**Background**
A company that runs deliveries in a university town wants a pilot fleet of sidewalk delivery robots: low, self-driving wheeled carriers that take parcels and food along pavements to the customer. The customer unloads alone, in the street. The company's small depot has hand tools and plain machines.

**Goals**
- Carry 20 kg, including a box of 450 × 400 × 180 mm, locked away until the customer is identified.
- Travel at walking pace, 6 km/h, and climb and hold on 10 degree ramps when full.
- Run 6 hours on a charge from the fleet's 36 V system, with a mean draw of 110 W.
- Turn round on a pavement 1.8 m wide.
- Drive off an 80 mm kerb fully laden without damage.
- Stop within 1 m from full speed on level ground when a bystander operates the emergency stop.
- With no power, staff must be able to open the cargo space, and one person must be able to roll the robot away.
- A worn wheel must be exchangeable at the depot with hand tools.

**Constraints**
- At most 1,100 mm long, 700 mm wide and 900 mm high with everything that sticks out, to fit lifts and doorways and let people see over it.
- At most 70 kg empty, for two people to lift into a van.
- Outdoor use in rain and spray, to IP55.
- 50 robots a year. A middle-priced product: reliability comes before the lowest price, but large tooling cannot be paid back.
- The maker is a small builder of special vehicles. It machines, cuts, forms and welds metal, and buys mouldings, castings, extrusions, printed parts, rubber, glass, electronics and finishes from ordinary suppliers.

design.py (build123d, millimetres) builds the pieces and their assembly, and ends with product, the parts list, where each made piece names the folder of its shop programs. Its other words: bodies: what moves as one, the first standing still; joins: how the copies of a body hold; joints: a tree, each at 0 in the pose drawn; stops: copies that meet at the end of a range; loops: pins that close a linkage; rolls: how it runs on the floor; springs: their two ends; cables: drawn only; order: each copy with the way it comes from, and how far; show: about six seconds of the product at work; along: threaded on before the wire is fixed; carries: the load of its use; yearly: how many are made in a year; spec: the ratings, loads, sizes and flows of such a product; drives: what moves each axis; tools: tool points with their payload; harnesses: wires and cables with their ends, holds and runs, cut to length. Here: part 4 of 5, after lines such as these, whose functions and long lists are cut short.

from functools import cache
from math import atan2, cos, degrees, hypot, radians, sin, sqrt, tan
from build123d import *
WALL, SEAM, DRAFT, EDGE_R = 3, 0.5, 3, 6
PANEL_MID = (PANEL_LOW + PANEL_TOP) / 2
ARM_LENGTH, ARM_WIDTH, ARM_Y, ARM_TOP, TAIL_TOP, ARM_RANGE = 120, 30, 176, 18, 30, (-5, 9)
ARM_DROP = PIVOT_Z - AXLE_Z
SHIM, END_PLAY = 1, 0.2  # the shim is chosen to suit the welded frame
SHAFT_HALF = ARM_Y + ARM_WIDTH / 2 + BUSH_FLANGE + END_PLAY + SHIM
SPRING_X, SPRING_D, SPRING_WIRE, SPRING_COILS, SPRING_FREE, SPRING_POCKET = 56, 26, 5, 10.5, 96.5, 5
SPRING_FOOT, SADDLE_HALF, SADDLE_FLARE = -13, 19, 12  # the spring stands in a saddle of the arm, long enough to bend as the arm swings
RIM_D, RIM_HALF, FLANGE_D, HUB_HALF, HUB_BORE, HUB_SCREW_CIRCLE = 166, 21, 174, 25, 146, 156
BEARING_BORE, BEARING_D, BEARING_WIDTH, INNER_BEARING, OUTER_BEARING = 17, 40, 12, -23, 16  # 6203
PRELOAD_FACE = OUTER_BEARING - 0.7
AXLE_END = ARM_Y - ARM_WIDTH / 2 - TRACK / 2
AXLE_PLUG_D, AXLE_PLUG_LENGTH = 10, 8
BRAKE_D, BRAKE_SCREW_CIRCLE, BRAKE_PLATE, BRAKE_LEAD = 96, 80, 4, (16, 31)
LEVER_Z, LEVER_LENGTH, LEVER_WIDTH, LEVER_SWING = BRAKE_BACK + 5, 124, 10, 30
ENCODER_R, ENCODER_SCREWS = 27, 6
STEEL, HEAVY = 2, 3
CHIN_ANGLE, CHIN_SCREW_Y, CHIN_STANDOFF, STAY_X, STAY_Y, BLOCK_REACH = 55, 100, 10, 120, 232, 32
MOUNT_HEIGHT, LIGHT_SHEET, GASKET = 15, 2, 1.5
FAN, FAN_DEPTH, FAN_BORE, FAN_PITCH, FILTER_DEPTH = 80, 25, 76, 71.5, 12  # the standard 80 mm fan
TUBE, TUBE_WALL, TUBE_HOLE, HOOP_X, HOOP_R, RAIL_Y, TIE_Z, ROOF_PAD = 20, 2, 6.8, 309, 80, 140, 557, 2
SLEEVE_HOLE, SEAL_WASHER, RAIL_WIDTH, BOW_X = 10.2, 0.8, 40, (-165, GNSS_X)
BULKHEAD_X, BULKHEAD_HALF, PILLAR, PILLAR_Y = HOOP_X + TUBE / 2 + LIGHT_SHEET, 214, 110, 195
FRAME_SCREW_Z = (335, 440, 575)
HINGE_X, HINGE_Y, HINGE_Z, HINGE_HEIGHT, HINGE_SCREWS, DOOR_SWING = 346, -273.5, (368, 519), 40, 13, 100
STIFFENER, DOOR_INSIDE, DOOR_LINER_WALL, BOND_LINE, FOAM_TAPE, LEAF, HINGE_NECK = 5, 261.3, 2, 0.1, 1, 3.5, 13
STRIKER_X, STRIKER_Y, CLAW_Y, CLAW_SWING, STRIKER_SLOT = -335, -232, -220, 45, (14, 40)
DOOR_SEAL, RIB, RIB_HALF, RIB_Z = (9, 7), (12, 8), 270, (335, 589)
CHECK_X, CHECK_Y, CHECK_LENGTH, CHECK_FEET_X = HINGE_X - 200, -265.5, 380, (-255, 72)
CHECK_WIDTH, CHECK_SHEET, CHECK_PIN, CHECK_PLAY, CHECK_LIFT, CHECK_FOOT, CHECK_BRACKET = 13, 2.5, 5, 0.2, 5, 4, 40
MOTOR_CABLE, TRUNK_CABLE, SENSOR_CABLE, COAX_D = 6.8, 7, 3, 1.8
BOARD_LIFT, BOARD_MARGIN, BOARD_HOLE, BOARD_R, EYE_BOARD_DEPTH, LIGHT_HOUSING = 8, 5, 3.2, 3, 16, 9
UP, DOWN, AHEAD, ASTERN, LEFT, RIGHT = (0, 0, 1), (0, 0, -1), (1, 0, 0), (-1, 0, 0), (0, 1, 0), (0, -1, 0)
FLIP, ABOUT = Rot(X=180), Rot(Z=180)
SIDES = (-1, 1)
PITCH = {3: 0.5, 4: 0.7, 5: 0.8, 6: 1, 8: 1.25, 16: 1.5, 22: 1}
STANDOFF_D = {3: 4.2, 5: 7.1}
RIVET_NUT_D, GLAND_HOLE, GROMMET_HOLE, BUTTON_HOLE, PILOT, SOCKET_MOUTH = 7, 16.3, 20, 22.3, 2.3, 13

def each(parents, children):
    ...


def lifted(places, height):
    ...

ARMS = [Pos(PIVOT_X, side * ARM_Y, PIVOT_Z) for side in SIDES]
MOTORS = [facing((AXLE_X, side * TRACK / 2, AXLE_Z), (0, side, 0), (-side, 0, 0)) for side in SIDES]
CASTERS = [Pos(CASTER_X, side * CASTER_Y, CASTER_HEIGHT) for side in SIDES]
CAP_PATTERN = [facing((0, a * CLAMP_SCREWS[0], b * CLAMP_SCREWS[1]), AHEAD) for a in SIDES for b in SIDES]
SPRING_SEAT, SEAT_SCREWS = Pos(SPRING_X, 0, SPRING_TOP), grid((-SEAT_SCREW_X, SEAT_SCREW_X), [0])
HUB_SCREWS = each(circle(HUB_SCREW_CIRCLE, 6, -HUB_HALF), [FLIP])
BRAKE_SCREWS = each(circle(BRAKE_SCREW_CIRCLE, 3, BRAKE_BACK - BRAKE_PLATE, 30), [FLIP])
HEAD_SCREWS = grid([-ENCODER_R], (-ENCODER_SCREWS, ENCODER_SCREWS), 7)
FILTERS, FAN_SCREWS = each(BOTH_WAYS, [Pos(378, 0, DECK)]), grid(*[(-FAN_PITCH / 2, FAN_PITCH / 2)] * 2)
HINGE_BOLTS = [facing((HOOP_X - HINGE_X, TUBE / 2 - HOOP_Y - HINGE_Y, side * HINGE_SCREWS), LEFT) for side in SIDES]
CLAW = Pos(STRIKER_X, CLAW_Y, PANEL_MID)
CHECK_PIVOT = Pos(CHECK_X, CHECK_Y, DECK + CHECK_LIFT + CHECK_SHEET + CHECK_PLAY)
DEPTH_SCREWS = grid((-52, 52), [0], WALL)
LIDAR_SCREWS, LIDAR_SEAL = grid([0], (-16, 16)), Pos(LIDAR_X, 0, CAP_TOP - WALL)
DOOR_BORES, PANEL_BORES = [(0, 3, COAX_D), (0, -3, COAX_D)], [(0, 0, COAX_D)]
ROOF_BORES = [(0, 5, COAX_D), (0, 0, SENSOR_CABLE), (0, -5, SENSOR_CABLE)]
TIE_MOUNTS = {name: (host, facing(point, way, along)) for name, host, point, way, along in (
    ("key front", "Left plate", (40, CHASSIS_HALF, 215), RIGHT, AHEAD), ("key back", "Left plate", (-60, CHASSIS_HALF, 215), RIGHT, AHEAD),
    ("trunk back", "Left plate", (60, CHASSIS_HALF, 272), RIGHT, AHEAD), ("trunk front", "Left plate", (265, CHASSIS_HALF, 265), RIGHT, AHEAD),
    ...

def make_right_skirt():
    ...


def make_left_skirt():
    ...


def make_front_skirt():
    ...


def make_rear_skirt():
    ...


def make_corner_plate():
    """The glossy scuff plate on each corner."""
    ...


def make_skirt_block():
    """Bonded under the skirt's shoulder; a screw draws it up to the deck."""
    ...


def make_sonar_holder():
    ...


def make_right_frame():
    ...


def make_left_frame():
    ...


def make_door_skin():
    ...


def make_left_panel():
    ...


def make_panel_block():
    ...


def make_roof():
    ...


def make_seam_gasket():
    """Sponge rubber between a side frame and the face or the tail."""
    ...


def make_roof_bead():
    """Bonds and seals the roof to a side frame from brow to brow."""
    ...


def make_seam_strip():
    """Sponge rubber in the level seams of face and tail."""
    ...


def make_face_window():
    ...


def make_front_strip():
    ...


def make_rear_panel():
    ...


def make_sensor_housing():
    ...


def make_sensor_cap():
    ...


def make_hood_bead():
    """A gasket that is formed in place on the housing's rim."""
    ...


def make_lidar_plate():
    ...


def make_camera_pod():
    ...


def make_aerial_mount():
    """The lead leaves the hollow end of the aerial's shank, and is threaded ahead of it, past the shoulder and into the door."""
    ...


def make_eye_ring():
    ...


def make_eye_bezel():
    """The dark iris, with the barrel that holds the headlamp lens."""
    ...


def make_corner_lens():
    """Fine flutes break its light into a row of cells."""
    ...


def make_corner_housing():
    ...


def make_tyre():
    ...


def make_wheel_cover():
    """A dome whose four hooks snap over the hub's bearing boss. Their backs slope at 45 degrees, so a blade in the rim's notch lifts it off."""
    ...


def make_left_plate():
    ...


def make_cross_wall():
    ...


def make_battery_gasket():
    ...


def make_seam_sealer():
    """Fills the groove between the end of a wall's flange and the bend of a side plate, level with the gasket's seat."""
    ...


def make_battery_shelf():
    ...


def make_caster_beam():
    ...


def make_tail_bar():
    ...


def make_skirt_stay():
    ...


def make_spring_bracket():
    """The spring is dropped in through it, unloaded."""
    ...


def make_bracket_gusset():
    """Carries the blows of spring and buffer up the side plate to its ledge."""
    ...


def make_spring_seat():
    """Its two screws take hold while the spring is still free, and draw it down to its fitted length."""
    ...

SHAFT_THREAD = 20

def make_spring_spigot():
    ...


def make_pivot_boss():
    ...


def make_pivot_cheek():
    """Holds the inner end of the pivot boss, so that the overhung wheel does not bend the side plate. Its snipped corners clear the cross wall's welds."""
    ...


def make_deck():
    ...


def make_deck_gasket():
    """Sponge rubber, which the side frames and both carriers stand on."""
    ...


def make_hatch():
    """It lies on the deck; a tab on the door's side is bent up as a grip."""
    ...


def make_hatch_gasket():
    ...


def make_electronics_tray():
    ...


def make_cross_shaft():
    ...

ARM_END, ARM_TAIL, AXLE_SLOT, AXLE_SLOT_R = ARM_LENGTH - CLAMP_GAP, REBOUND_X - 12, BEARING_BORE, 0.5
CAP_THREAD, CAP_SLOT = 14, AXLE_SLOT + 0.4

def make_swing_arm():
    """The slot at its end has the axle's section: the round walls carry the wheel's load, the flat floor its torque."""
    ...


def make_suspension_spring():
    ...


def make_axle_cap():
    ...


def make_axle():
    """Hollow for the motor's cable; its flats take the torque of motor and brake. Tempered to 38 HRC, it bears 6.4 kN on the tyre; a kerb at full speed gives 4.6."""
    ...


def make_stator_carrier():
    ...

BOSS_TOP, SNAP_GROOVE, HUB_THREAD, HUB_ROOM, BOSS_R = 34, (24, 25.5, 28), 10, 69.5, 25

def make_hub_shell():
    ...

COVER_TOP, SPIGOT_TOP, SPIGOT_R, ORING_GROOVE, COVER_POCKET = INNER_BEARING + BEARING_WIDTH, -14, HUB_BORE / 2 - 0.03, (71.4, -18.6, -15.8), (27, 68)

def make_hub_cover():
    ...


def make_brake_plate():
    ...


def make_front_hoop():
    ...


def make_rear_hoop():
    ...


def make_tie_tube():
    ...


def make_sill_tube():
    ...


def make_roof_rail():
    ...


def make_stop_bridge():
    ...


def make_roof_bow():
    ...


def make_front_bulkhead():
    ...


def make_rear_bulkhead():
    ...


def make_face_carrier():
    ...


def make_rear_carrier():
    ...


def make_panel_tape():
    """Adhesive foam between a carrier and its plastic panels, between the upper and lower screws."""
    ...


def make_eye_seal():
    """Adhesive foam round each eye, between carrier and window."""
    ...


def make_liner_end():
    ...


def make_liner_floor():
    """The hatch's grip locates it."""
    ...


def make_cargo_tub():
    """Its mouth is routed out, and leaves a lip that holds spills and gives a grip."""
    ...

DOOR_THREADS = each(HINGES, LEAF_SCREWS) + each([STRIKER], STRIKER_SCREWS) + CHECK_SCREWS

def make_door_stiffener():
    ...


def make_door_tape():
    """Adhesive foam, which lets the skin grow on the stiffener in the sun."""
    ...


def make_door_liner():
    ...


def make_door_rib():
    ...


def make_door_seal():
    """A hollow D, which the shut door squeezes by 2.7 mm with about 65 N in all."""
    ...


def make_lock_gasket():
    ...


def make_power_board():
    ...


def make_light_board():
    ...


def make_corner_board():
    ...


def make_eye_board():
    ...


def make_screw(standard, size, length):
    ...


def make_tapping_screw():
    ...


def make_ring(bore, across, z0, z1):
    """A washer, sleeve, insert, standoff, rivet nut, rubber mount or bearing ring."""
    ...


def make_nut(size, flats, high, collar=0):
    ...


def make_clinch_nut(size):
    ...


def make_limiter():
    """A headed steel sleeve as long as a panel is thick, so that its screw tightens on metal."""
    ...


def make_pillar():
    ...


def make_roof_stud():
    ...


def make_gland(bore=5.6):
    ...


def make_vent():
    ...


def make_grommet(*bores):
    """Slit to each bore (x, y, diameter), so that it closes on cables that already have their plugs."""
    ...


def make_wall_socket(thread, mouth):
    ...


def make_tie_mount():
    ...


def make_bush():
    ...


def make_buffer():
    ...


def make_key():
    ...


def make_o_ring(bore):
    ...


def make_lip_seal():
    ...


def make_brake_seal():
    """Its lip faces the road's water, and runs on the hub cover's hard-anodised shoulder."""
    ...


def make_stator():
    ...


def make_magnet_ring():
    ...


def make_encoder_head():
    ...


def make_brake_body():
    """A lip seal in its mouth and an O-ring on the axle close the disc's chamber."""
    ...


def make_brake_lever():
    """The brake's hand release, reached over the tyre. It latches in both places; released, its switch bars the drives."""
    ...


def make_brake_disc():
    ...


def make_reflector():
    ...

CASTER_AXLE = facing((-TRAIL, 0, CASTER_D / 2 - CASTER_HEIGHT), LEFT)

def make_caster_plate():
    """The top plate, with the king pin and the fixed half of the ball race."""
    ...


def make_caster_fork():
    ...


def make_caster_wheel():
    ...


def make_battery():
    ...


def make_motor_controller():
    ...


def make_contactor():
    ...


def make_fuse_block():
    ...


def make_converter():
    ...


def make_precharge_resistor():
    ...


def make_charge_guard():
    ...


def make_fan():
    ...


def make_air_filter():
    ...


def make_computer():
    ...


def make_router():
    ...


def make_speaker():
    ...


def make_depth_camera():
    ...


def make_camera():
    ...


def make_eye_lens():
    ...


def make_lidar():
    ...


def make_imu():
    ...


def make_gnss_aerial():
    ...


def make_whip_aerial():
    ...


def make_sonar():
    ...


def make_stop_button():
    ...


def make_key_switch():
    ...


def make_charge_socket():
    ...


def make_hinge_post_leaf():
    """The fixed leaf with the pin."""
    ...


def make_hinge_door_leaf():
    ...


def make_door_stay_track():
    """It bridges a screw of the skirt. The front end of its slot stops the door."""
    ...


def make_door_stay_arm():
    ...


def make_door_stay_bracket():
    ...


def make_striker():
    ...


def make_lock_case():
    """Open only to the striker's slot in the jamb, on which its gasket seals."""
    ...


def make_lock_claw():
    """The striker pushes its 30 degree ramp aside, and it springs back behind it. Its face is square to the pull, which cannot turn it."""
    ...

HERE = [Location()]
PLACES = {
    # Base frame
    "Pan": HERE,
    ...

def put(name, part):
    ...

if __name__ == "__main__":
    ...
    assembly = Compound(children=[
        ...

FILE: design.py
        *put("Left plate", make_left_plate()),  # Left plate
        *put("Cross wall", make_cross_wall()),  # Cross wall
        *put("Battery shelf", make_battery_shelf()),  # Battery shelf
        *put("Caster beam", make_caster_beam()),  # Caster beam
        *put("Tail bar", make_tail_bar()),  # Tail bar
        *put("Skirt stay", make_skirt_stay()),  # Skirt stay
        *put("Spring bracket", make_spring_bracket()),  # Spring bracket
        *put("Bracket gusset", make_bracket_gusset()),  # Bracket gusset
        *put("Spring spigot", make_spring_spigot()),  # Spring spigot
        *put("Pivot boss", make_pivot_boss()),  # Pivot boss
        *put("Pivot cheek", make_pivot_cheek()),  # Pivot cheek
        *put("Ledge nut", make_clinch_nut(6)),  # Ledge nut
        *put("Hatch nut", make_clinch_nut(4)),  # Hatch nut
        *put("Shelf nut", make_clinch_nut(5)),  # Shelf nut
        *put("Stay nut", make_clinch_nut(5)),  # Stay nut
        *put("Buffer nut", make_clinch_nut(6)),  # Buffer nut
        *put("Seat nut", make_clinch_nut(5)),  # Seat nut
        *put("Chin standoff", make_ring(5, STANDOFF_D[5], 0, CHIN_STANDOFF)),  # Chin standoff
        *put("Chin pad", make_ring(STANDOFF_D[5] - 0.1, 20, STEEL - CHIN_STANDOFF, 0)),  # Chin pad
        *put("Seam sealer", make_seam_sealer()),  # Seam sealer
        *put("Caster plate", make_caster_plate()),  # Caster plate
        *put("Caster fork", make_caster_fork()),  # Caster fork
        *put("Caster wheel", make_caster_wheel()),  # Caster wheel
        *put("Caster bolt", make_screw("ISO4762", 8, 20)),  # Caster bolt
        *put("Caster nut", make_nut(8, 13, 6.8, 2.4)),  # Caster nut
        *put("Cross shaft", make_cross_shaft()),  # Cross shaft
        *put("Swing arm", make_swing_arm()),  # Swing arm
        *put("Arm bush", make_bush()),  # Arm bush
        *put("Arm shim", make_ring(20.1, 28, -SHIM, 0)),  # Arm shim
        *put("Shaft washer", make_ring(8.4, 30, 0, 2.5)),  # Shaft washer
        *put("Shaft screw", make_screw("ISO4762", 8, 20)),  # Shaft screw
        *put("Suspension spring", make_suspension_spring()),  # Suspension spring
        *put("Spring seat", make_spring_seat()),  # Spring seat
        *put("Seat screw", make_screw("ISO4762", 5, 20)),  # Seat screw
        *put("Buffer", make_buffer()),  # Buffer
        *put("Axle", make_axle()),  # Axle
        *put("Axle plug", make_ring(MOTOR_CABLE, AXLE_PLUG_D, AXLE_END, AXLE_END + AXLE_PLUG_LENGTH)),  # Axle plug
        *put("Stator key", make_key()),  # Stator key
        *put("Stator carrier", make_stator_carrier()),  # Stator carrier
        *put("Stator", make_stator()),  # Stator
        *put("Magnet ring", make_magnet_ring()),  # Magnet ring
        *put("Encoder head", make_encoder_head()),  # Encoder head
        *put("Encoder ring", make_ring(2 * BOSS_R + 0.06, 2 * ENCODER_R + 4, SPIGOT_TOP, COVER_TOP)),  # Encoder ring
        *put("Encoder screw", make_screw("ISO7380", 3, 10)),  # Encoder screw
        *put("Bearing inner ring", make_ring(BEARING_BORE, 24.4, 0, BEARING_WIDTH)),  # Bearing inner ring
        *put("Bearing outer ring", make_ring(24.8, BEARING_D, 0, BEARING_WIDTH)),  # Bearing outer ring

        *put("Wave washer", make_ring(17.3, 23.5, PRELOAD_FACE, OUTER_BEARING)),  # Wave washer
        *put("Hub shell", make_hub_shell()),  # Hub shell
        *put("Hub cover", make_hub_cover()),  # Hub cover
        *put("Hub screw", make_screw("ISO4762", 4, 12)),  # Hub screw
        *put("Hub O-ring", make_o_ring(142)),  # Hub O-ring
        *put("Lip seal", make_lip_seal()),  # Lip seal
        *put("Brake body", make_brake_body()),  # Brake body
        *put("Brake disc", make_brake_disc()),  # Brake disc
        *put("Brake lever", make_brake_lever()),  # Brake lever
        *put("Brake seal", make_brake_seal()),  # Brake seal
        *put("Brake O-ring", make_o_ring(16.5)),  # Brake O-ring
        *put("Brake plate", make_brake_plate()),  # Brake plate
        *put("Brake screw", make_screw("ISO10642", 5, 12)),  # Brake screw
        *put("Axle cap", make_axle_cap()),  # Axle cap
        *put("Cap screw", make_screw("ISO4762", 6, 30)),  # Cap screw
        *put("Tyre", make_tyre()),  # Tyre
        *put("Wheel cover", make_wheel_cover()),  # Wheel cover
        *put("Reflector", make_reflector()),  # Reflector
        *put("Electronics tray", make_electronics_tray()),  # Electronics tray
        *put("Tray mount", make_ring(4, 15, 0, MOUNT_HEIGHT)),  # Tray mount
        *put("Tray screw", make_screw("ISO7380", 4, 8)),  # Tray screw
        *put("Tray nut", make_clinch_nut(4)),  # Tray nut
        *put("Tray standoff", make_ring(3, STANDOFF_D[3], 0, 10)),  # Tray standoff
        *put("Motor controller", make_motor_controller()),  # Motor controller
        *put("Contactor", make_contactor()),  # Contactor
        *put("Fuse block", make_fuse_block()),  # Fuse block
        *put("Converter", make_converter()),  # Converter
        *put("Precharge resistor", make_precharge_resistor()),  # Precharge resistor
        *put("Charge guard", make_charge_guard()),  # Charge guard
        *put("Unit screw", make_screw("ISO7380", 4, 8)),  # Unit screw
        *put("Power board", make_power_board()),  # Power board
        *put("Power board screw", make_screw("ISO7380", 3, 6)),  # Power board screw
        *put("Battery", make_battery()),  # Battery
        *put("Battery gasket", make_battery_gasket()),  # Battery gasket
        *put("Battery screw", make_screw("ISO7380", 5, 10)),  # Battery screw
        *put("Gland seal", make_ring(16.1, 20, 0, SEAL_WASHER + 0.2)),  # Gland seal
        *put("Gland", make_gland()),  # Gland
        *put("Trunk gland", make_gland(TRUNK_CABLE)),  # Trunk gland
        *put("Vent", make_vent()),  # Vent
        *put("Gland nut", make_nut(16, 20, 4)),  # Gland nut
        *put("Brake socket", make_wall_socket(16, 12)),  # Brake socket
        *put("Motor socket seal", make_ring(22.1, 26, 0, 1)),  # Motor socket seal
        *put("Motor socket", make_wall_socket(22, 17)),  # Motor socket
        *put("Motor socket nut", make_nut(22, 27, 4)),  # Motor socket nut
        *put("Tie mount", make_tie_mount()),  # Tie mount
        *put("Deck", make_deck()),  # Deck
        *put("Lock washer", make_ring(6.5, 13.5, 0, 2)),  # Lock washer
        *put("Deck bolt", make_screw("ISO7380", 6, 16)),  # Deck bolt
        *put("Deck gasket", make_deck_gasket()),  # Deck gasket
        *put("Air filter", make_air_filter()),  # Air filter
        *put("Fan", make_fan()),  # Fan
        *put("Fan screw", make_screw("ISO4762", 4, 35)),  # Fan screw
        *put("Filter screw", make_screw("ISO7380", 4, 10)),  # Filter screw
        *put("Speaker", make_speaker()),  # Speaker
        *put("Speaker nut", make_clinch_nut(4)),  # Speaker nut
        *put("Speaker screw", make_screw("ISO7380", 4, 8)),  # Speaker screw
        *put("Hatch", make_hatch()),  # Hatch
        *put("Hatch gasket", make_hatch_gasket()),  # Hatch gasket
        *put("Hatch screw", make_screw("ISO10642", 4, 12)),  # Hatch screw
        *put("Right skirt", make_right_skirt()),  # Right skirt
        *put("Left skirt", make_left_skirt()),  # Left skirt
        *put("Front skirt", make_front_skirt()),  # Front skirt
        *put("Rear skirt", make_rear_skirt()),  # Rear skirt
        *put("Corner plate", make_corner_plate()),  # Corner plate
        *put("Skirt block", make_skirt_block()),  # Skirt block
        *put("Skirt insert", make_ring(5, 6, -8, 0)),  # Skirt insert
        *put("Skirt sleeve", make_limiter()),  # Skirt sleeve
        *put("Skirt screw", make_screw("ISO7380", 5, 12)),  # Skirt screw
        *put("End skirt sleeve", make_limiter()),  # End skirt sleeve
        *put("End skirt screw", make_screw("ISO7380", 5, 12)),  # End skirt screw
        *put("Sonar holder", make_sonar_holder()),  # Sonar holder
        *put("Sonar", make_sonar()),  # Sonar
        *put("Socket seal", make_ring(22.1, 28, -0.7, 1.5)),  # Socket seal
        *put("Key switch", make_key_switch()),  # Key switch
        *put("Charge socket", make_charge_socket()),  # Charge socket
        *put("Socket nut", make_nut(22, 27, 4)),  # Socket nut
        *put("Front hoop", make_front_hoop()),  # Front hoop
        *put("Rear hoop", make_rear_hoop()),  # Rear hoop
        *put("Sill tube", make_sill_tube()),  # Sill tube
        *put("Tie tube", make_tie_tube()),  # Tie tube
        *put("Roof rail", make_roof_rail()),  # Roof rail
        *put("Stop bridge", make_stop_bridge()),  # Stop bridge
        *put("Roof bow", make_roof_bow()),  # Roof bow
        *put("Rivet nut", make_ring(5, RIVET_NUT_D, -12, 0)),  # Rivet nut
        *put("Crush sleeve", make_ring(7, 10, -TUBE, -TUBE_WALL)),  # Crush sleeve
        *put("Sill bolt", make_screw("ISO4762", 6, 30)),  # Sill bolt
        *put("Front bulkhead", make_front_bulkhead()),  # Front bulkhead
        *put("Rear bulkhead", make_rear_bulkhead()),  # Rear bulkhead
        *put("Bulkhead nut", make_clinch_nut(4)),  # Bulkhead nut
        *put("Bulkhead standoff", make_ring(3, STANDOFF_D[3], 0, 10)),  # Bulkhead standoff
        *put("Bulkhead bolt", make_screw("ISO7380", 5, 10)),  # Bulkhead bolt
        *put("Pillar", make_pillar()),  # Pillar
        *put("Pillar bolt", make_screw("ISO4762", 4, 30)),  # Pillar bolt
        *put("Computer", make_computer()),  # Computer
        *put("Router", make_router()),  # Router
        *put("Computer screw", make_screw("ISO7380", 4, 8)),  # Computer screw
        *put("Light board", make_light_board()),  # Light board
        *put("Light board screw", make_screw("ISO7380", 3, 6)),  # Light board screw
        *put("Liner end", make_liner_end()),  # Liner end
        *put("Liner floor", make_liner_floor()),  # Liner floor
        *put("Cargo tub", make_cargo_tub()),  # Cargo tub
        *put("Right frame", make_right_frame()),  # Right frame
        *put("Left frame", make_left_frame()),  # Left frame
        *put("Frame sleeve", make_limiter()),  # Frame sleeve
        *put("Frame screw", make_screw("ISO7380", 5, 12)),  # Frame screw
        *put("Seam gasket", make_seam_gasket()),  # Seam gasket
        *put("Corner lens", make_corner_lens()),  # Corner lens
        *put("Tail lens", make_corner_lens()),  # Tail lens
        *put("Indicator lens", make_corner_lens()),  # Indicator lens
        *put("Corner housing", make_corner_housing()),  # Corner housing
        *put("Corner board", make_corner_board()),  # Corner board
        *put("Corner screw", make_tapping_screw()),  # Corner screw
        *put("Left panel", make_left_panel()),  # Left panel
        *put("Panel block", make_panel_block()),  # Panel block
        *put("Panel insert", make_ring(5, 6, -8, 0)),  # Panel insert
        *put("Panel sleeve", make_limiter()),  # Panel sleeve
        *put("Panel screw", make_screw("ISO7380", 5, 12)),  # Panel screw
        *put("Door skin", make_door_skin()),  # Door skin
        *put("Door tape", make_door_tape()),  # Door tape
        *put("Door stiffener", make_door_stiffener()),  # Door stiffener
        *put("Door rib", make_door_rib()),  # Door rib
        *put("Door liner", make_door_liner()),  # Door liner
        *put("Door seal", make_door_seal()),  # Door seal
        *put("Hinge post leaf", make_hinge_post_leaf()),  # Hinge post leaf
        *put("Hinge door leaf", make_hinge_door_leaf()),  # Hinge door leaf
        *put("Hinge bolt", make_screw("ISO7380", 5, 30)),  # Hinge bolt
        *put("Door stay track", make_door_stay_track()),  # Door stay track
        *put("Door stay arm", make_door_stay_arm()),  # Door stay arm
        *put("Door stay bracket", make_door_stay_bracket()),  # Door stay bracket
        *put("Track nut", make_clinch_nut(5)),  # Track nut
        *put("Track screw", make_screw("ISO7380", 5, 10)),  # Track screw
        *put("Door screw", make_screw("ISO10642", 4, 8)),  # Door screw
        *put("Striker", make_striker()),  # Striker
        *put("Lock case", make_lock_case()),  # Lock case
        *put("Lock claw", make_lock_claw()),  # Lock claw
        *put("Lock gasket", make_lock_gasket()),  # Lock gasket
        *put("Lock nut", make_clinch_nut(4)),  # Lock nut
        *put("Lock screw", make_screw("ISO7380", 4, 8)),  # Lock screw
        *put("Door grommet", make_grommet(*DOOR_BORES)),  # Door grommet
        *put("Panel grommet", make_grommet(*PANEL_BORES)),  # Panel grommet
        *put("Camera pod", make_camera_pod()),  # Camera pod
        *put("Camera", make_camera()),  # Camera
        *put("Pod screw", make_tapping_screw()),  # Pod screw
        *put("Aerial mount", make_aerial_mount()),  # Aerial mount
        *put("Whip aerial", make_whip_aerial()),  # Whip aerial
        *put("Aerial screw", make_tapping_screw()),  # Aerial screw
        *put("Roof", make_roof()),  # Roof
        *put("Roof stud", make_roof_stud()),  # Roof stud
        *put("Roof washer", make_ring(5.3, 10, 0, 1)),  # Roof washer
        *put("Roof nut", make_nut(5, 8, 4.7, 1.5)),  # Roof nut
        *put("Roof bead", make_roof_bead()),  # Roof bead
        *put("Stop seal", make_ring(22.1, 26, 0, 1)),  # Stop seal
        *put("Stop button", make_stop_button()),  # Stop button
        *put("Stop nut", make_nut(22, 27, 4)),  # Stop nut
        *put("GNSS aerial", make_gnss_aerial()),  # GNSS aerial
        *put("GNSS nut", make_nut(16, 20, 4)),  # GNSS nut
        *put("Roof grommet", make_grommet(*ROOF_BORES)),  # Roof grommet
        *put("Sensor housing", make_sensor_housing()),  # Sensor housing
        *put("Hood bead", make_hood_bead()),  # Hood bead
        *put("Sensor cap", make_sensor_cap()),  # Sensor cap
        *put("Hood insert", make_ring(3, 4, -5, 0)),  # Hood insert
        *put("Hood screw", make_screw("ISO7380", 3, 25)),  # Hood screw
        *put("Lidar plate", make_lidar_plate()),  # Lidar plate
        *put("Lidar", make_lidar()),  # Lidar
        *put("Lidar O-ring", make_o_ring(44)),  # Lidar O-ring
        *put("IMU", make_imu()),  # IMU
        *put("Lidar screw", make_screw("ISO7380", 3, 10)),  # Lidar screw
        *put("Face carrier", make_face_carrier()),  # Face carrier
        *put("Rear carrier", make_rear_carrier()),  # Rear carrier
        *put("Carrier screw", make_screw("ISO10642", 4, 12)),  # Carrier screw
        *put("Eye ring", make_eye_ring()),  # Eye ring
        *put("Eye bezel", make_eye_bezel()),  # Eye bezel
        *put("Eye lens", make_eye_lens()),  # Eye lens
        *put("Eye board", make_eye_board()),  # Eye board
        *put("Eye standoff", make_ring(3, STANDOFF_D[3], 0, EYE_BOARD_DEPTH - WALL - FOAM_TAPE)),  # Eye standoff
        *put("Eye screw", make_screw("ISO7380", 3, 6)),  # Eye screw
        *put("Depth camera", make_depth_camera()),  # Depth camera
        *put("Depth camera screw", make_screw("ISO10642", 3, 8)),  # Depth camera screw
        *put("Panel tape", make_panel_tape()),  # Panel tape
        *put("Eye seal", make_eye_seal()),  # Eye seal
        *put("Seam strip", make_seam_strip()),  # Seam strip
        *put("Face window", make_face_window()),  # Face window
        *put("Front strip", make_front_strip()),  # Front strip
        *put("Rear panel", make_rear_panel()),  # Rear panel
        *put("Override lock", make_key_switch()),  # Override lock
    ])


# ================================================================ Pieces

S235, AL5052, AL6061, TUBING = "mild steel S235", "aluminium 5052-H32", "aluminium 6061-T6", "aluminium 6061-T4"
SHAFT_STEEL = "alloy steel 42CrMo4"
BLACK, WHITE, BLACK_PAINT, WHITE_PAINT = "#2f373e plastic", "#e6e9e8 plastic", "#2f373e paint", "#eef0ef paint"
BLACK_POWDER, ANODISED = "black paint", "black anodised"
FOAM = "foam"  # EPP board in the liner, sponge EPDM in the seals, acrylic foam in the tapes
MOTOR = "frameless outer-rotor brushless motor 146 x 22, 36 V 250 W, 9 N m, 24 slots, 20 magnets"
ENCODER = "magnetic ring encoder, absolute, 4096 counts, RS-485, 5 V"
BRAKE = "spring-applied brake 10 N m, 12 V 10 W, sealed, with a latching hand release that opens a switch in its lead"
CASTER = "swivel castor 100 x 32, rubber tread, double ball race, ball-bearing wheel, 100 kg"
LIMITER = "stainless compression limiter 5.3 x 8 x 3, with a 15 x 1 head"
SEALANT = "polyurethane adhesive sealant"
HINGE = "concealed stainless torque hinge 40, free for 10 degrees and 0.9 N m beyond"
DOOR_STAY = "stainless sliding door stay 380, with slotted track and riveted bracket, 1 kN"
LATCH = "push-to-close rotary latch, sprung hook, two-wire motor release 12 V 6 W 0.5 N m, cable release, door and hook switches, IP67"


def made(material, finish, **more):
    return {"material": material, "finish": finish, **more}


def bought(name, finish="stainless steel", grams=None, **more):
    return {key: value for key, value in {"bought": name, "finish": finish, "grams": grams, **more}.items() if value}


def spot(place, x=0, y=0, z=0):
    return [round(value, 3) for value in (place * Pos(x, y, z)).position]


def way_of(place, x=0, y=0, z=1):
    return [round(value, 5) + 0 for value in (place * Pos(x, y, z)).position - place.position]


def threads(places, size, start, end, male=False):
    return [{"male": male, "d": size, "pitch": PITCH[size], "from": spot(place, z=start), "to": spot(place, z=end)} for place in places]


def lock_nut(size):
    return bought(f"panel lock nut M{size} x {PITCH[size]}", "black plastic", 3, threads=threads(HERE, size, 0, 4))


PANEL_THREAD = threads(HERE, 22, 0, -14, True)

PIECES = {
    # Base frame
    "Pan": made(S235, BLACK_POWDER),
    "Right plate": made(S235, BLACK_POWDER),
    "Left plate": made(S235, BLACK_POWDER),
    "Cross wall": made(S235, BLACK_POWDER),
    "Battery shelf": made(S235, BLACK_POWDER),
    "Caster beam": made(S235, BLACK_POWDER),
    "Tail bar": made(S235, BLACK_POWDER),
    "Skirt stay": made(S235, BLACK_POWDER),
    "Spring bracket": made(S235, BLACK_POWDER),
    "Bracket gusset": made(S235, BLACK_POWDER),
    "Spring spigot": made(S235, BLACK_POWDER),
    "Pivot boss": made(S235, BLACK_POWDER),
    "Pivot cheek": made(S235, BLACK_POWDER),
    "Ledge nut": bought("CLINCH M6"),
    "Hatch nut": bought("CLINCH M4"),
    "Shelf nut": bought("CLINCH M5"),
    "Stay nut": bought("CLINCH M5"),
    "Buffer nut": bought("CLINCH M6"),
    "Seat nut": bought("CLINCH M5"),
    "Chin standoff": bought("STANDOFF M5x10"),
    "Chin pad": bought("hard rubber spacer 7 x 20 x 8", "black rubber", 3, material="rubber EPDM"),
    "Seam sealer": bought(SEALANT, "black rubber", 0.1, material="rubber"),
    # Casters
    "Caster plate": bought(CASTER, "blackened steel", 260),
    "Caster fork": bought(CASTER, "blackened steel", 390),
    "Caster wheel": bought(CASTER, "black plastic", 280),
    "Caster bolt": bought("ISO4762 M8x20"),
    "Caster nut": bought("ISO7040 M8"),
    # Suspension
    "Cross shaft": made(SHAFT_STEEL, "nickel", threads=threads([turn * Pos(Z=SHAFT_HALF) for turn in (Location(), FLIP)], 8, 0, -SHAFT_THREAD)),
    "Swing arm": made(AL6061, ANODISED, threads=threads(each([Pos(ARM_END, 0, -ARM_DROP)], CAP_PATTERN), 6, 0, -CAP_THREAD)),
    "Arm bush": bought("flanged plain bearing ISO 3547 20 x 23 x 11.5, PTFE-lined, on a tinned steel back", "steel", 12),
    "Arm shim": bought("shim ring DIN 988 20 x 28 x 1", grams=2),
    "Shaft washer": bought("stainless penny washer 8.4 x 30 x 2.5", "stainless steel", 13),
    "Shaft screw": bought("ISO4762 M8x20 with thread lock"),
    "Suspension spring": made("spring steel", BLACK_POWDER),
    "Spring seat": made(S235, BLACK_POWDER),
    "Seat screw": bought("ISO4762 M5x20 with thread lock"),
    "Buffer": bought("polyurethane rubber buffer 25 x 40 with M6 stud, 90 Shore A, 3 kN and 15 J at 12 mm", "black rubber", 32, threads=threads(HERE, 6, 0, 10, True)),
    # Hub motors
    "Axle": made(SHAFT_STEEL, "zinc steel"),
    "Axle plug": bought("cable sealing bush 6.8 x 10 x 8", "black rubber", 1, material="silicone"),
    "Stator key": bought("parallel key DIN 6885 A 6 x 6 x 12", "steel", 3),
    "Stator carrier": made(AL6061, "aluminium"),
    "Stator": bought(MOTOR, "copper", 1150),
    "Magnet ring": bought(MOTOR, "steel", 520),
    "Encoder head": bought(ENCODER, "green plastic", 6, threads=threads(HEAD_SCREWS, 3, -5, -13)),
    "Encoder ring": bought(ENCODER, "blackened steel", 12),
    "Encoder screw": bought("ISO7380 M3x10 with thread lock"),
    "Bearing inner ring": bought("BEARING 6203"),
    "Bearing outer ring": bought("BEARING 6203"),
    "Wave washer": bought("bearing preload wave washer 17.3 x 23.5, free height 1.5", "blackened steel", 1, flexible=True),
    "Hub shell": made(AL6061, ANODISED, threads=threads(lifted(HUB_SCREWS, RIM_HALF - HUB_HALF), 4, 0, -HUB_THREAD)),
    "Hub cover": made(AL6061, ANODISED),
    "Hub screw": bought("ISO4762 M4x12 with thread lock"),
    "Hub O-ring": bought("ORING 142x2", "black rubber"),
    "Lip seal": bought("radial shaft seal 17 x 30 x 7", "black rubber", 6, material="rubber NBR"),
    "Brake body": bought(BRAKE, "blackened steel", 900, threads=threads(BRAKE_SCREWS, 5, -BRAKE_PLATE, -BRAKE_PLATE - 11)),
    "Brake disc": bought(BRAKE, "steel", 130),
    "Brake lever": bought(BRAKE, "blackened steel", 60),
    "Brake seal": bought("radial shaft seal 38 x 48 x 4", "black rubber", 5, material="rubber NBR"),
    "Brake O-ring": bought("ORING 16.5x2", "black rubber"),
    "Brake plate": made(S235, BLACK_POWDER),
    "Brake screw": bought("ISO10642 M5x12 with thread lock"),
    "Axle cap": made(AL6061, ANODISED),
    "Cap screw": bought("ISO4762 M6x30 with thread lock"),
    "Tyre": made("rubber NR", "black rubber"),
    "Wheel cover": made("PA12", BLACK_PAINT),
    "Reflector": bought("self-adhesive reflector 48 x 14", "#f0641e plastic", 2),
    # Electronics bay
    "Electronics tray": made(AL5052, "aluminium"),
    "Tray mount": bought("anti-vibration mount 15 x 15, M4 female both ends", "black rubber", 8, threads=threads(HERE, 4, 0, MOUNT_HEIGHT)),
    "Tray screw": bought("ISO7380 M4x8 with thread lock"),
    "Tray nut": bought("CLINCH M4"),
    "Tray standoff": bought("STANDOFF M3x10"),
    "Motor controller": bought("brushless servo controller 48 V 20 A, 40 A peak, CAN, two-channel safe torque off", "#3c5a82 paint", 300),
    "Contactor": bought("DC contactor 48 V 50 A with mirror contact, coil 12 V 4 W", "black plastic", 190),
    "Fuse block": bought("fuse block 58 V, fuses 25 A and 5 A, with negative bus bar", "#a02820 plastic", 110),
    "Converter": bought("DC-DC converter 36 V to 12 V 120 W", "aluminium", 290),
    "Precharge resistor": bought("aluminium-clad resistor 47 ohm, 100 J a pulse, with leads", "aluminium", 20),
    "Charge guard": bought("ideal diode 60 V 15 A, with a 7.5 A blade fuse on its battery side", "black plastic", 45),
    "Unit screw": bought("ISO7380 M4x8"),
    "Power board": made("FR4", "green plastic"),
    "Power board screw": bought("ISO7380 M3x6"),
    "Battery": bought("lithium-ion battery 36 V 25 Ah, IP65, with 30 A fuse, BMS protection and thermistor, fuel gauge and isolated CAN port", "#28508c plastic", 5250),
    "Battery gasket": made(FOAM, "black rubber"),
    "Battery screw": bought("ISO7380 M5x10 with nylon locking patch"),
    "Gland seal": bought("sealing washer 16 x 20 x 1", "black rubber", 0.2, material="rubber EPDM"),
    "Gland": bought("nylon cable gland M16 x 1.5 for 3 to 6 mm", "black plastic", 7, threads=threads(HERE, 16, 0, -8, True)),
    "Trunk gland": bought("nylon cable gland M16 x 1.5 for 5 to 10 mm", "black plastic", 7, threads=threads(HERE, 16, 0, -8, True)),
    "Vent": bought("membrane vent plug M16 x 1.5", "black plastic", 5, threads=threads(HERE, 16, 0, -8, True)),
    "Gland nut": lock_nut(16),
    "Brake socket": bought("M12 panel socket, IP67, M16 x 1.5, with leads", "nickel", 18, threads=threads(HERE, 16, 0, -9, True)),
    "Motor socket seal": bought("sealing washer 22 x 26 x 1", "black rubber", 0.2, material="rubber EPDM"),
    "Motor socket": bought("M17 hybrid panel socket, screened, IP67, M22 x 1", "nickel", 35, threads=threads(HERE, 22, 0, -9, True)),
    "Motor socket nut": lock_nut(22),
    "Tie mount": bought("self-adhesive cable tie mount 19 x 19", "white plastic", 1),
    # Skirt and deck
    "Deck": made(AL5052, BLACK_POWDER),
    "Lock washer": bought("wedge locking washer M6", grams=2),
    "Deck bolt": bought("ISO7380 M6x16"),
    "Deck gasket": made(FOAM, "black rubber"),
    "Air filter": bought("louvred air filter 80 with mat and gasket, IP55", "black plastic", 35, threads=threads(FAN_SCREWS, 4, 0, FILTER_DEPTH)),
    "Fan": bought("fan 80 x 25, 12 V 2 W, IP55", "black plastic", 85),
    "Fan screw": bought("ISO4762 M4x35"),
    "Filter screw": bought("ISO7380 M4x10"),
    "Speaker": bought("waterproof loudspeaker 50 mm, 8 ohm 3 W", "black plastic", 60),
    "Speaker nut": bought("CLINCH M4"),
    "Speaker screw": bought("ISO7380 M4x8"),
    "Hatch": made(AL5052, BLACK_POWDER),
    "Hatch gasket": made(FOAM, "black rubber"),
    "Hatch screw": bought("ISO10642 M4x12 with nylon locking patch"),
    "Right skirt": made("ASA", BLACK),
    "Left skirt": made("ASA", BLACK),
    "Front skirt": made("ASA", BLACK),
    "Rear skirt": made("ASA", BLACK),
    "Corner plate": made("ASA", "#62666e plastic"),
    "Skirt block": made("PA12", "black plastic"),
    "Skirt insert": bought("INSERT M5x8"),
    "Skirt sleeve": bought(LIMITER, BLACK_PAINT, grams=2),
    "Skirt screw": bought("ISO7380 M5x12 with nylon locking patch", BLACK_PAINT),
    "End skirt sleeve": bought(LIMITER, BLACK_PAINT, grams=2),
    "End skirt screw": bought("ISO7380 M5x12 with nylon locking patch", BLACK_PAINT),
    "Sonar holder": made("PA12", BLACK),
    "Sonar": bought("waterproof ultrasonic sensor 5 V, UART, M8 plug", BLACK, 12),
    "Socket seal": bought("sealing washer 22 x 28 x 2.2", "black rubber", 0.5, material="rubber EPDM"),
    "Key switch": bought("key switch 22 mm, 48 V 10 A, IP65, with sealed plug", "black plastic", 40, threads=PANEL_THREAD),
    "Charge socket": bought("charge socket 22 mm with shrouded female contacts, two for power and two pilots, and a sprung flap, 48 V 10 A, IP65", "black plastic", 30, threads=PANEL_THREAD),
    "Socket nut": lock_nut(22),
    # Upper frame
    "Front hoop": made(TUBING, "aluminium"),
    "Rear hoop": made(TUBING, "aluminium"),
    "Sill tube": made(TUBING, "aluminium"),
    "Tie tube": made(TUBING, "aluminium"),
    "Roof rail": made(TUBING, "aluminium"),
    "Stop bridge": made(AL5052, "aluminium"),
    "Roof bow": made(AL5052, "aluminium"),
    "Rivet nut": bought("flush blind rivet nut M5", "zinc steel", 2, threads=threads(HERE, 5, 0, -12)),
    "Crush sleeve": bought("spacer sleeve 7 x 10 x 18", "aluminium", 2),
    "Sill bolt": bought("ISO4762 M6x30 with thread lock"),
    "Front bulkhead": made(AL5052, "aluminium"),
    "Rear bulkhead": made(AL5052, "aluminium"),
    "Bulkhead nut": bought("CLINCH M4"),
    "Bulkhead standoff": bought("STANDOFF M3x10"),
    "Bulkhead bolt": bought("ISO7380 M5x10 with nylon locking patch"),
    "Pillar": bought("hexagon spacer 10 x 110, M4 female both ends", "aluminium", 25, threads=threads(HERE, 4, 0, 14) + threads(HERE, 4, PILLAR, PILLAR - 14)),
    "Pillar bolt": bought("ISO4762 M4x30 with nylon locking patch"),
    "Computer": bought("fanless vision computer 12 V 25 W, four GMSL inputs, CAN", "dark grey paint", 1000),
    "Router": bought("LTE and GNSS router 12 V 5 W", "aluminium", 130),
    "Computer screw": bought("ISO7380 M4x8"),
    "Light board": made("FR4", "green plastic"),
    "Light board screw": bought("ISO7380 M3x6"),
    "Liner end": made(FOAM, "grey plastic"),
    "Liner floor": made(FOAM, "grey plastic"),
    "Cargo tub": made("HDPE", "grey plastic"),
    # Sides and door
    "Right frame": made("ASA", BLACK),
    "Left frame": made("ASA", BLACK),
    "Frame sleeve": bought(LIMITER, grams=2),
    "Frame screw": bought("ISO7380 M5x12 with nylon locking patch"),
    "Seam gasket": made(FOAM, "black rubber"),
    "Corner lens": made("acrylic", "#46e6cd plastic"),
    "Tail lens": made("acrylic", "#7a5a5e plastic", folder="corner_lens"),
    "Indicator lens": made("acrylic", "#41464c plastic", folder="corner_lens"),
    "Corner housing": made("PA12", "white plastic"),
    "Corner board": made("FR4", "green plastic"),
    "Corner screw": bought("TAPPING 2.9x9.5"),
    "Left panel": made("ASA", WHITE),
    "Panel block": made("PA12", "white plastic"),
    "Panel insert": bought("INSERT M5x8"),
    "Panel sleeve": bought(LIMITER, grams=2),
    "Panel screw": bought("ISO7380 M5x12 with nylon locking patch"),
    "Door skin": made("ASA", WHITE),
    "Door tape": made(FOAM, "grey plastic"),
    "Door stiffener": made(AL5052, "aluminium", threads=threads(DOOR_THREADS, 4, -LEAF, -LEAF - STIFFENER)),
    "Door rib": made(AL6061, "aluminium"),
    "Door liner": made("ASA", WHITE),
    "Door seal": bought("self-adhesive hollow D-profile 9 x 7, sponge EPDM, 0.04 N/mm", "black rubber", 25, material=FOAM, tube=DOOR_SEAL[1]),
    "Hinge post leaf": bought(HINGE, "stainless steel", 80, threads=threads(HINGE_BOLTS, 5, -TUBE - WALL, -TUBE - WALL - 9)),
    "Hinge door leaf": bought(HINGE, "stainless steel", 38),
    "Hinge bolt": bought("ISO7380 M5x30 with nylon locking patch"),
    "Door stay track": bought(DOOR_STAY, "blackened steel", 65),
    "Door stay arm": bought(DOOR_STAY, "blackened steel", 85),
    "Door stay bracket": bought(DOOR_STAY, "blackened steel", 23),
    "Track nut": bought("CLINCH M5"),
    "Track screw": bought("ISO7380 M5x10 with nylon locking patch", BLACK_PAINT),
    "Door screw": bought("ISO10642 M4x8 with nylon locking patch"),
    "Striker": bought("latch striker loop 6 mm", "stainless steel", 55),
    "Lock case": bought(LATCH, "black plastic", 130),
    "Lock claw": bought(LATCH, "stainless steel", 8),
    "Lock gasket": made(FOAM, "black rubber"),
    "Lock nut": bought("CLINCH M4"),
    "Lock screw": bought("ISO7380 M4x8"),
    "Door grommet": bought("split sealing grommet for a 20 mm hole, two cables", "black rubber", 3, material="rubber EPDM"),
    "Panel grommet": bought("split sealing grommet for a 20 mm hole, one cable", "black rubber", 3, material="rubber EPDM"),
    "Camera pod": made("PA12", WHITE_PAINT),
    "Camera": bought("GMSL camera 22 x 22 x 30, M12 lens, IP67, power over coax, 1 W", "black plastic", 25),
    "Pod screw": bought("TAPPING 2.9x9.5"),
    "Aerial mount": made("PA12", BLACK_PAINT),
    "Whip aerial": bought("LTE whip antenna with coax lead", BLACK, 35),
    "Aerial screw": bought("TAPPING 2.9x9.5"),
    # Roof
    "Roof": made("ASA", WHITE),
    "Roof stud": bought("bonding stud M5 x 30 on a perforated 30 mm head", "stainless steel", 14, threads=threads(HERE, 5, -ROOF_PAD, -ROOF_PAD - 30, True)),
    "Roof washer": bought("ISO7089 M5"),
    "Roof nut": bought("ISO7040 M5"),
    "Roof bead": bought(SEALANT, "black rubber", 45, material="rubber"),
    "Stop seal": bought("sealing washer 22 x 26 x 1", "black rubber", 0.2, material="rubber EPDM"),
    "Stop button": bought("emergency stop button 22 mm, two NC contacts, IP65", "#c0282d plastic", 45, threads=PANEL_THREAD),
    "Stop nut": lock_nut(22),
    "GNSS aerial": bought("low-profile GNSS antenna, M16 stud, with coax lead", "white plastic", 130, threads=threads(HERE, 16, 0, -14, True)),
    "GNSS nut": lock_nut(16),
    "Roof grommet": bought("split sealing grommet for a 20 mm hole, three cables", "black rubber", 3, material="rubber EPDM"),
    "Sensor housing": made("PA12", BLACK_PAINT),
    "Hood bead": bought(SEALANT, "black rubber", 1, material="rubber"),
    "Sensor cap": made("PA12", WHITE_PAINT),
    "Hood insert": bought("INSERT M3x5"),
    "Hood screw": bought("ISO7380 M3x25"),
    "Lidar plate": made(AL5052, "aluminium"),
    "Lidar": bought("360 degree lidar scanner 5 V 2 W, IP65", "black plastic", 60, threads=threads(LIDAR_SCREWS, 3, 0, 9)),
    "Lidar O-ring": bought("ORING 44x2", "black rubber"),
    "IMU": bought("inertial sensor module 5 V, IP67", "#a02820 plastic", 12),
    "Lidar screw": bought("ISO7380 M3x10"),
    # Face and tail
    "Face carrier": made(AL5052, BLACK_POWDER),
    "Rear carrier": made(AL5052, BLACK_POWDER),
    "Carrier screw": bought("ISO10642 M4x12 with nylon locking patch"),
    "Eye ring": made("acrylic", "#d7e6ff plastic"),
    "Eye bezel": made("PA12", BLACK),
    "Eye lens": bought("frosted glass condenser lens 44", "#c8f0f5 plastic", 55, material="glass"),
    "Eye board": made("FR4", "green plastic"),
    "Eye standoff": bought("STANDOFF M3x12"),
    "Eye screw": bought("ISO7380 M3x6"),
    "Depth camera": bought("stereo depth camera, USB 3, 3 W", "aluminium", 90, threads=threads(DEPTH_SCREWS, 3, -WALL, -WALL - 8)),
    "Depth camera screw": bought("ISO10642 M3x8"),
    "Panel tape": made(FOAM, "black rubber"),
    "Eye seal": made(FOAM, "black rubber"),
    "Seam strip": made(FOAM, "black rubber"),
    "Face window": made("acrylic", "#1e252c plastic"),
    "Front strip": made("ASA", WHITE),
    "Rear panel": made("ASA", WHITE),
    "Override lock": bought("key cylinder 22 mm, IP65, with Bowden cable to the latch", "black plastic", 70, threads=PANEL_THREAD),
}
for name, piece in PIECES.items():
    if "bought" not in piece:
        piece.setdefault("folder", name.lower().replace(" ", "_"))


# ================================================================ Bodies, joins and order of assembly

HANDS = ("right", "left")


def copies(*names, share=(0, 1)):
    """The copies of the named pieces; share (k, n) takes the k-th of n equal lots."""
    found = []
    for name in names:
        count = len(PLACES.get(name, ()))
        found += [f"{name}-{k + 1}" for k in range(count * share[0] // share[1], count * (share[0] + 1) // share[1])] if count else [name]
    return found


def place_of(copy):
    name, _, number = copy.rpartition("-")
    return PLACES[name][int(number) - 1]


def mounts_on(*hosts):
    return [f"Tie mount-{k + 1}" for k, (host, _) in enumerate(TIE_MOUNTS.values()) if host in hosts]


def fast(name, how, *hosts):
    """Joins the copies of a piece to their hosts, in equal lots."""
    these, those = copies(name), copies(*hosts)
    return [[copy, those[k * len(those) // len(these)], how] for k, copy in enumerate(these)]


PLATES, FRAMES, HOOPS = ("Right plate", "Left plate"), ("Right frame", "Left frame"), ("Front hoop", "Rear hoop")
ON_ARM = ("Swing arm", "Arm bush", "Axle cap", "Cap screw", "Axle", "Axle plug", "Stator key", "Stator carrier", "Stator", "Encoder head", "Encoder screw",
          "Wave washer", "Bearing inner ring", "Brake body", "Brake seal", "Brake O-ring", "Brake plate", "Brake screw")
ON_WHEEL = ("Hub shell", "Hub cover", "Hub screw", "Hub O-ring", "Lip seal", "Bearing outer ring", "Magnet ring", "Encoder ring",
            "Brake disc", "Tyre", "Wheel cover", "Reflector")
POD = ("Camera pod", "Camera", "Pod screw")
ON_DOOR = ("Door skin", "Door tape", "Door stiffener", "Door rib", "Door liner", "Hinge door leaf", "Door stay bracket", "Door screw", "Striker",
           "Aerial mount", "Whip aerial", "Aerial screw")

BODIES = {"frame": ["Pan-1"], "door": copies(*ON_DOOR) + copies(*POD, share=(0, 3)) + mounts_on("Door skin"), "stay": ["Door stay arm-1"], "claw": ["Lock claw-1"]}
JOINTS = [{"name": "latch", "type": "hinge", "on": "frame", "moves": "claw", "at": spot(CLAW), "axis": DOWN, "range": [0, CLAW_SWING]},
          {"name": "door", "type": "hinge", "on": "frame", "moves": "door", "at": [HINGE_X, HINGE_Y, PANEL_MID], "axis": UP, "range": [0, DOOR_SWING],
           "after": {"latch": CLAW_SWING}, "holds_by": ["Hinge door leaf-1", "Hinge post leaf-1"]},  # unlatched, its seal pushes it 20 mm ajar for the fingers
          {"name": "stay", "type": "hinge", "on": "door", "moves": "stay", "at": spot(CHECK_PIVOT, z=CHECK_SHEET / 2), "axis": UP}]
LOOPS = [{"between": ["frame", "stay"], "type": "slot", "at": spot(CHECK_PIVOT, -CHECK_LENGTH, 0, -CHECK_SHEET / 2), "axis": UP, "along": AHEAD}]
STOPS = [{"joint": "door", "at": DOOR_SWING, "between": ["Door stay arm-1", "Door stay track-1"]}]
DRIVES = [{"joint": "latch", "by": ["Lock case-1", "Lock claw-1"], "rated": 0.5, "peak": 1, "speed": 90}]
SPRINGS = []
for k, hand in enumerate(HANDS):
    n = k + 1
    BODIES |= {f"{hand} arm": copies(*ON_ARM, share=(k, 2)), f"{hand} wheel": copies(*ON_WHEEL, share=(k, 2)),
               f"{hand} lever": [f"Brake lever-{n}"], f"{hand} fork": [f"Caster fork-{n}"], f"{hand} caster": [f"Caster wheel-{n}"]}
    JOINTS += [{"name": f"{hand} suspension", "type": "hinge", "on": "frame", "moves": f"{hand} arm", "at": spot(ARMS[k]), "axis": RIGHT, "range": ARM_RANGE},
               {"name": f"{hand} release", "type": "hinge", "on": f"{hand} arm", "moves": f"{hand} lever", "at": spot(MOTORS[k], z=LEVER_Z), "axis": way_of(MOTORS[k]),
                "range": [0, LEVER_SWING], "holds_by": [f"Brake lever-{n}", f"Brake body-{n}"]},
               {"name": f"{hand} wheel", "type": "hinge", "on": f"{hand} arm", "moves": f"{hand} wheel", "at": spot(MOTORS[k]), "axis": LEFT},
               {"name": f"{hand} swivel", "type": "hinge", "on": "frame", "moves": f"{hand} fork", "at": spot(CASTERS[k], z=-15), "axis": UP},
               {"name": f"{hand} caster", "type": "hinge", "on": f"{hand} fork", "moves": f"{hand} caster", "at": spot(CASTERS[k] * CASTER_AXLE), "axis": LEFT}]
    # The arm meets its buffers here, and a hard knock squeezes them further
    STOPS += [{"joint": f"{hand} suspension", "at": end, "between": [f"Swing arm-{n}", buffer]} for end, buffer in zip(ARM_RANGE, copies("Buffer", share=(k, 2)))]
    STOPS += [{"joint": f"{hand} release", "at": end, "between": [f"Brake lever-{n}", f"Brake body-{n}"]} for end in (0, LEVER_SWING)]
    DRIVES += [{"joint": f"{hand} wheel", "by": [f"Stator-{n}", f"Magnet ring-{n}"], "rated": 9, "peak": 20, "speed": 900, "brake": True}]
    SPRINGS += [{"copy": f"Suspension spring-{n}", "from": [f"{hand} arm", spot(ARMS[k], SPRING_X, 0, SPRING_FOOT)], "to": ["frame", spot(ARMS[k] * SPRING_SEAT)]}]

JOINS = [
    # MIG welds of the base frame, TIG welds of the upper frame
    *[[copy, plate, "weld"] for copy in copies("Pan", "Cross wall", "Battery shelf", "Caster beam", "Tail bar") for plate in copies(*PLATES)],
    *fast("Cross wall", "weld", "Pan"), *fast("Skirt stay", "weld", *PLATES), *fast("Spring bracket", "weld", *PLATES), *fast("Pivot boss", "weld", *PLATES),
    *fast("Bracket gusset", "weld", *PLATES), *fast("Bracket gusset", "weld", "Spring bracket"),
    *[join for host in ("Pan", "Cross wall", "Pivot boss", "Battery shelf") for join in fast("Pivot cheek", "weld", host)],

    *fast("Spring spigot", "weld", "Spring seat"), *fast("Sill tube", "weld", *HOOPS), *fast("Tie tube", "weld", *HOOPS),
    *[[rail, hoop, "weld"] for rail in copies("Roof rail") for hoop in copies(*HOOPS, "Stop bridge", "Roof bow")],
    # Clinched and riveted fasteners. The knurled inserts are melted in, not pressed cold
    *fast("Ledge nut", "press", *PLATES * 4), *fast("Hatch nut", "press", *PLATES * 3, "Pan", "Cross wall", *PLATES), *fast("Shelf nut", "press", "Battery shelf"),
    *fast("Stay nut", "press", "Skirt stay"), *fast("Buffer nut", "press", "Spring bracket"), *fast("Seat nut", "press", "Spring bracket"),
    *fast("Chin standoff", "press", "Pan", "Tail bar"), *fast("Chin pad", "press", "Chin standoff"),
    *fast("Tray nut", "press", "Electronics tray"), *fast("Tray standoff", "press", "Electronics tray"), *fast("Speaker nut", "press", "Deck"), *fast("Track nut", "press", "Deck"),
    *fast("Bulkhead nut", "press", "Front bulkhead"), *fast("Bulkhead standoff", "press", "Front bulkhead"), *fast("Lock nut", "press", "Rear bulkhead"),
    *fast("Eye standoff", "press", "Face carrier"), *fast("Skirt insert", "press", "Skirt block"), *fast("Panel insert", "press", "Panel block"),
    *fast("Hood insert", "press", "Sensor cap"), *fast("Door grommet", "snap", "Right frame"), *fast("Panel grommet", "snap", "Left frame"), *fast("Roof grommet", "snap", "Roof"),
    *fast("Rivet nut", "crimp", *[f"{tube}-{n}" for n in (1, 2) for tube in ("Sill tube", "Tie tube") for _ in SIDES],
          *[hoop for hoop in HOOPS * 2 for _ in FRAME_SCREW_Z]),
    # Running gear: press fits, retaining compound, and tyre cement. Both bearings slide on; retaining compound then locates the inboard one.
    *fast("Cross shaft", "glue", "Pivot boss-1"), *fast("Cross shaft", "glue", "Pivot boss-2"), *fast("Arm bush", "press", "Swing arm"),
    *fast("Stator carrier", "press", "Axle"), *fast("Bearing inner ring-1", "glue", "Axle-1"), *fast("Bearing inner ring-3", "glue", "Axle-2"),
    *fast("Bearing outer ring", "press", "Hub cover-1", "Hub shell-1", "Hub cover-2", "Hub shell-2"),
    *fast("Axle plug", "press", "Axle"), *fast("Lip seal", "press", "Hub cover"), *fast("Stator", "glue", "Stator carrier"), *fast("Magnet ring", "glue", "Hub shell"),
    *fast("Brake seal", "press", "Brake body"), *fast("Encoder ring", "glue", "Hub cover"),
    *fast("Tyre", "glue", "Hub shell"), *fast("Wheel cover", "snap", "Hub shell"), *fast("Reflector", "glue", "Wheel cover"),
    # Body: methacrylate on plastics, ribs and studs, contact cement on the liner. Elastic polyurethane holds the door liner,
    # runs all round each eye ring, and beds the sensor housing, the pods and the aerial mount.
    # Tapes, gaskets, tie mounts and the GNSS aerial's pad are self-adhesive
    *fast("Skirt block", "glue", "Right skirt", "Right skirt", "Left skirt", "Left skirt", "Front skirt", "Rear skirt"),
    *fast("Corner plate", "glue", "Right skirt", "Left skirt"), *fast("Sonar holder", "glue", "Front skirt", "Rear skirt"), *fast("Sonar", "glue", "Sonar holder"),
    *fast("Hatch gasket", "glue", "Pan"), *fast("Seam gasket", "glue", *FRAMES), *fast("Corner housing", "glue", *FRAMES),
    *fast("Corner lens", "glue", "Corner housing-1", "Corner housing-3"), *fast("Tail lens", "glue", "Corner housing-2", "Corner housing-4"),
    *fast("Indicator lens", "glue", "Corner housing"), *fast("Door seal", "glue", "Right frame"),
    *fast("Panel block", "glue", "Left panel"), *fast("Door tape", "glue", "Door skin"), *fast("Door stiffener", "glue", "Door tape"),
    *fast("Door liner", "glue", "Door stiffener"),
    *fast("Camera", "glue", "Camera pod", "Sensor housing"), *fast("Whip aerial", "glue", "Aerial mount"), *fast("Roof stud", "glue", "Roof"),
    *fast("Eye ring", "glue", "Face carrier"), *fast("Eye bezel", "glue", "Eye ring"), *fast("Eye lens", "glue", "Eye bezel"),
    *fast("Panel tape", "glue", "Face carrier", "Rear carrier"), *fast("Panel tape", "glue", "Face window", "Rear panel"), *fast("Front strip", "glue", "Panel tape-1"),
    *fast("Eye seal", "glue", "Face carrier"), *fast("Eye seal", "glue", "Face window"), *fast("Seam strip", "glue", "Front strip", "Face window", "Rear panel"), *fast("GNSS aerial", "glue", "Roof"),
    *fast("Tie mount", "glue", *[host for host, _ in TIE_MOUNTS.values()]), *fast("Battery gasket", "glue", "Cross wall"),
    *fast("Seam sealer", "glue", *PLATES), *fast("Deck gasket", "glue", "Deck"), *fast("Lock gasket", "glue", "Right frame"), *fast("Door rib", "glue", "Door stiffener"),
    *fast("Roof bead", "glue", "Roof"), *fast("Roof bead", "glue", *FRAMES), *fast("Sensor housing", "glue", "Roof"), *fast("Hood bead", "glue", "Sensor housing"),
    *fast("Camera pod", "glue", "Door skin", "Left panel", "Rear panel"), *fast("Aerial mount", "glue", "Door skin"),
    *fast("Liner end", "glue", *HOOPS), *fast("Liner end", "glue", "Tie tube"), *fast("Liner floor", "rests", "Hatch"), *fast("Cargo tub", "rests", "Liner floor"),
]


def bring(way, travel, *names, share=(0, 1)):
    """One step: the copies, or a group, come together from one side."""
    return [{"put": copies(*names, share=share), "from": way, "travel": travel}]


def fit(*names, share=(0, 1), travel=35):
    """A step for each piece and direction: copies come from their own +Z side, or from the -Z side if travel is negative."""
    steps = []
    for name in names:
        lots = {}
        for copy in copies(name, share=share):
            lots.setdefault(tuple(way_of(place_of(copy), z=1 if travel > 0 else -1)), []).append(copy)
        steps += [{"put": lot, "from": way, "travel": abs(travel)} for way, lot in lots.items()]
    return steps


def lead(names, *path):
    """One step whose way out, from its place, is several straight moves."""
    return [{"put": names, "path": list(path)}]


def poured(name):
    """Sealant from a gun."""
    return [{"put": copies(name), "in_place": "poured"}]


def caster(k):
    nuts = copies("Caster nut", share=(k, 2))
    return (bring(DOWN, 60, "Caster plate", "Caster fork", "Caster wheel", share=(k, 2)) + fit("Caster bolt", share=(k, 2))
            + lead(nuts[::2], (0, 0, -20), (0, -12, 0), (0, 0, -120)) + lead(nuts[1::2], (0, 0, -20), (0, 12, 0), (0, 0, -120)))


def group(name, first, *steps):
    """It is built on one copy, or on the parts of a bought unit."""
    return [{"group": name, "steps": [{"put": [first] if isinstance(first, str) else first}, *sum(steps, [])]}]


def clinched(*names):
    """A group for each sheet piece with its clinch nuts and standoffs, which are pressed in before it is welded."""
    return sum((group(host, host, *[fit(nut, travel=-15 if "standoff" in nut else 15) for nut, on, how in JOINS if (on, how) == (host, "press")]) for host in copies(*names)), [])
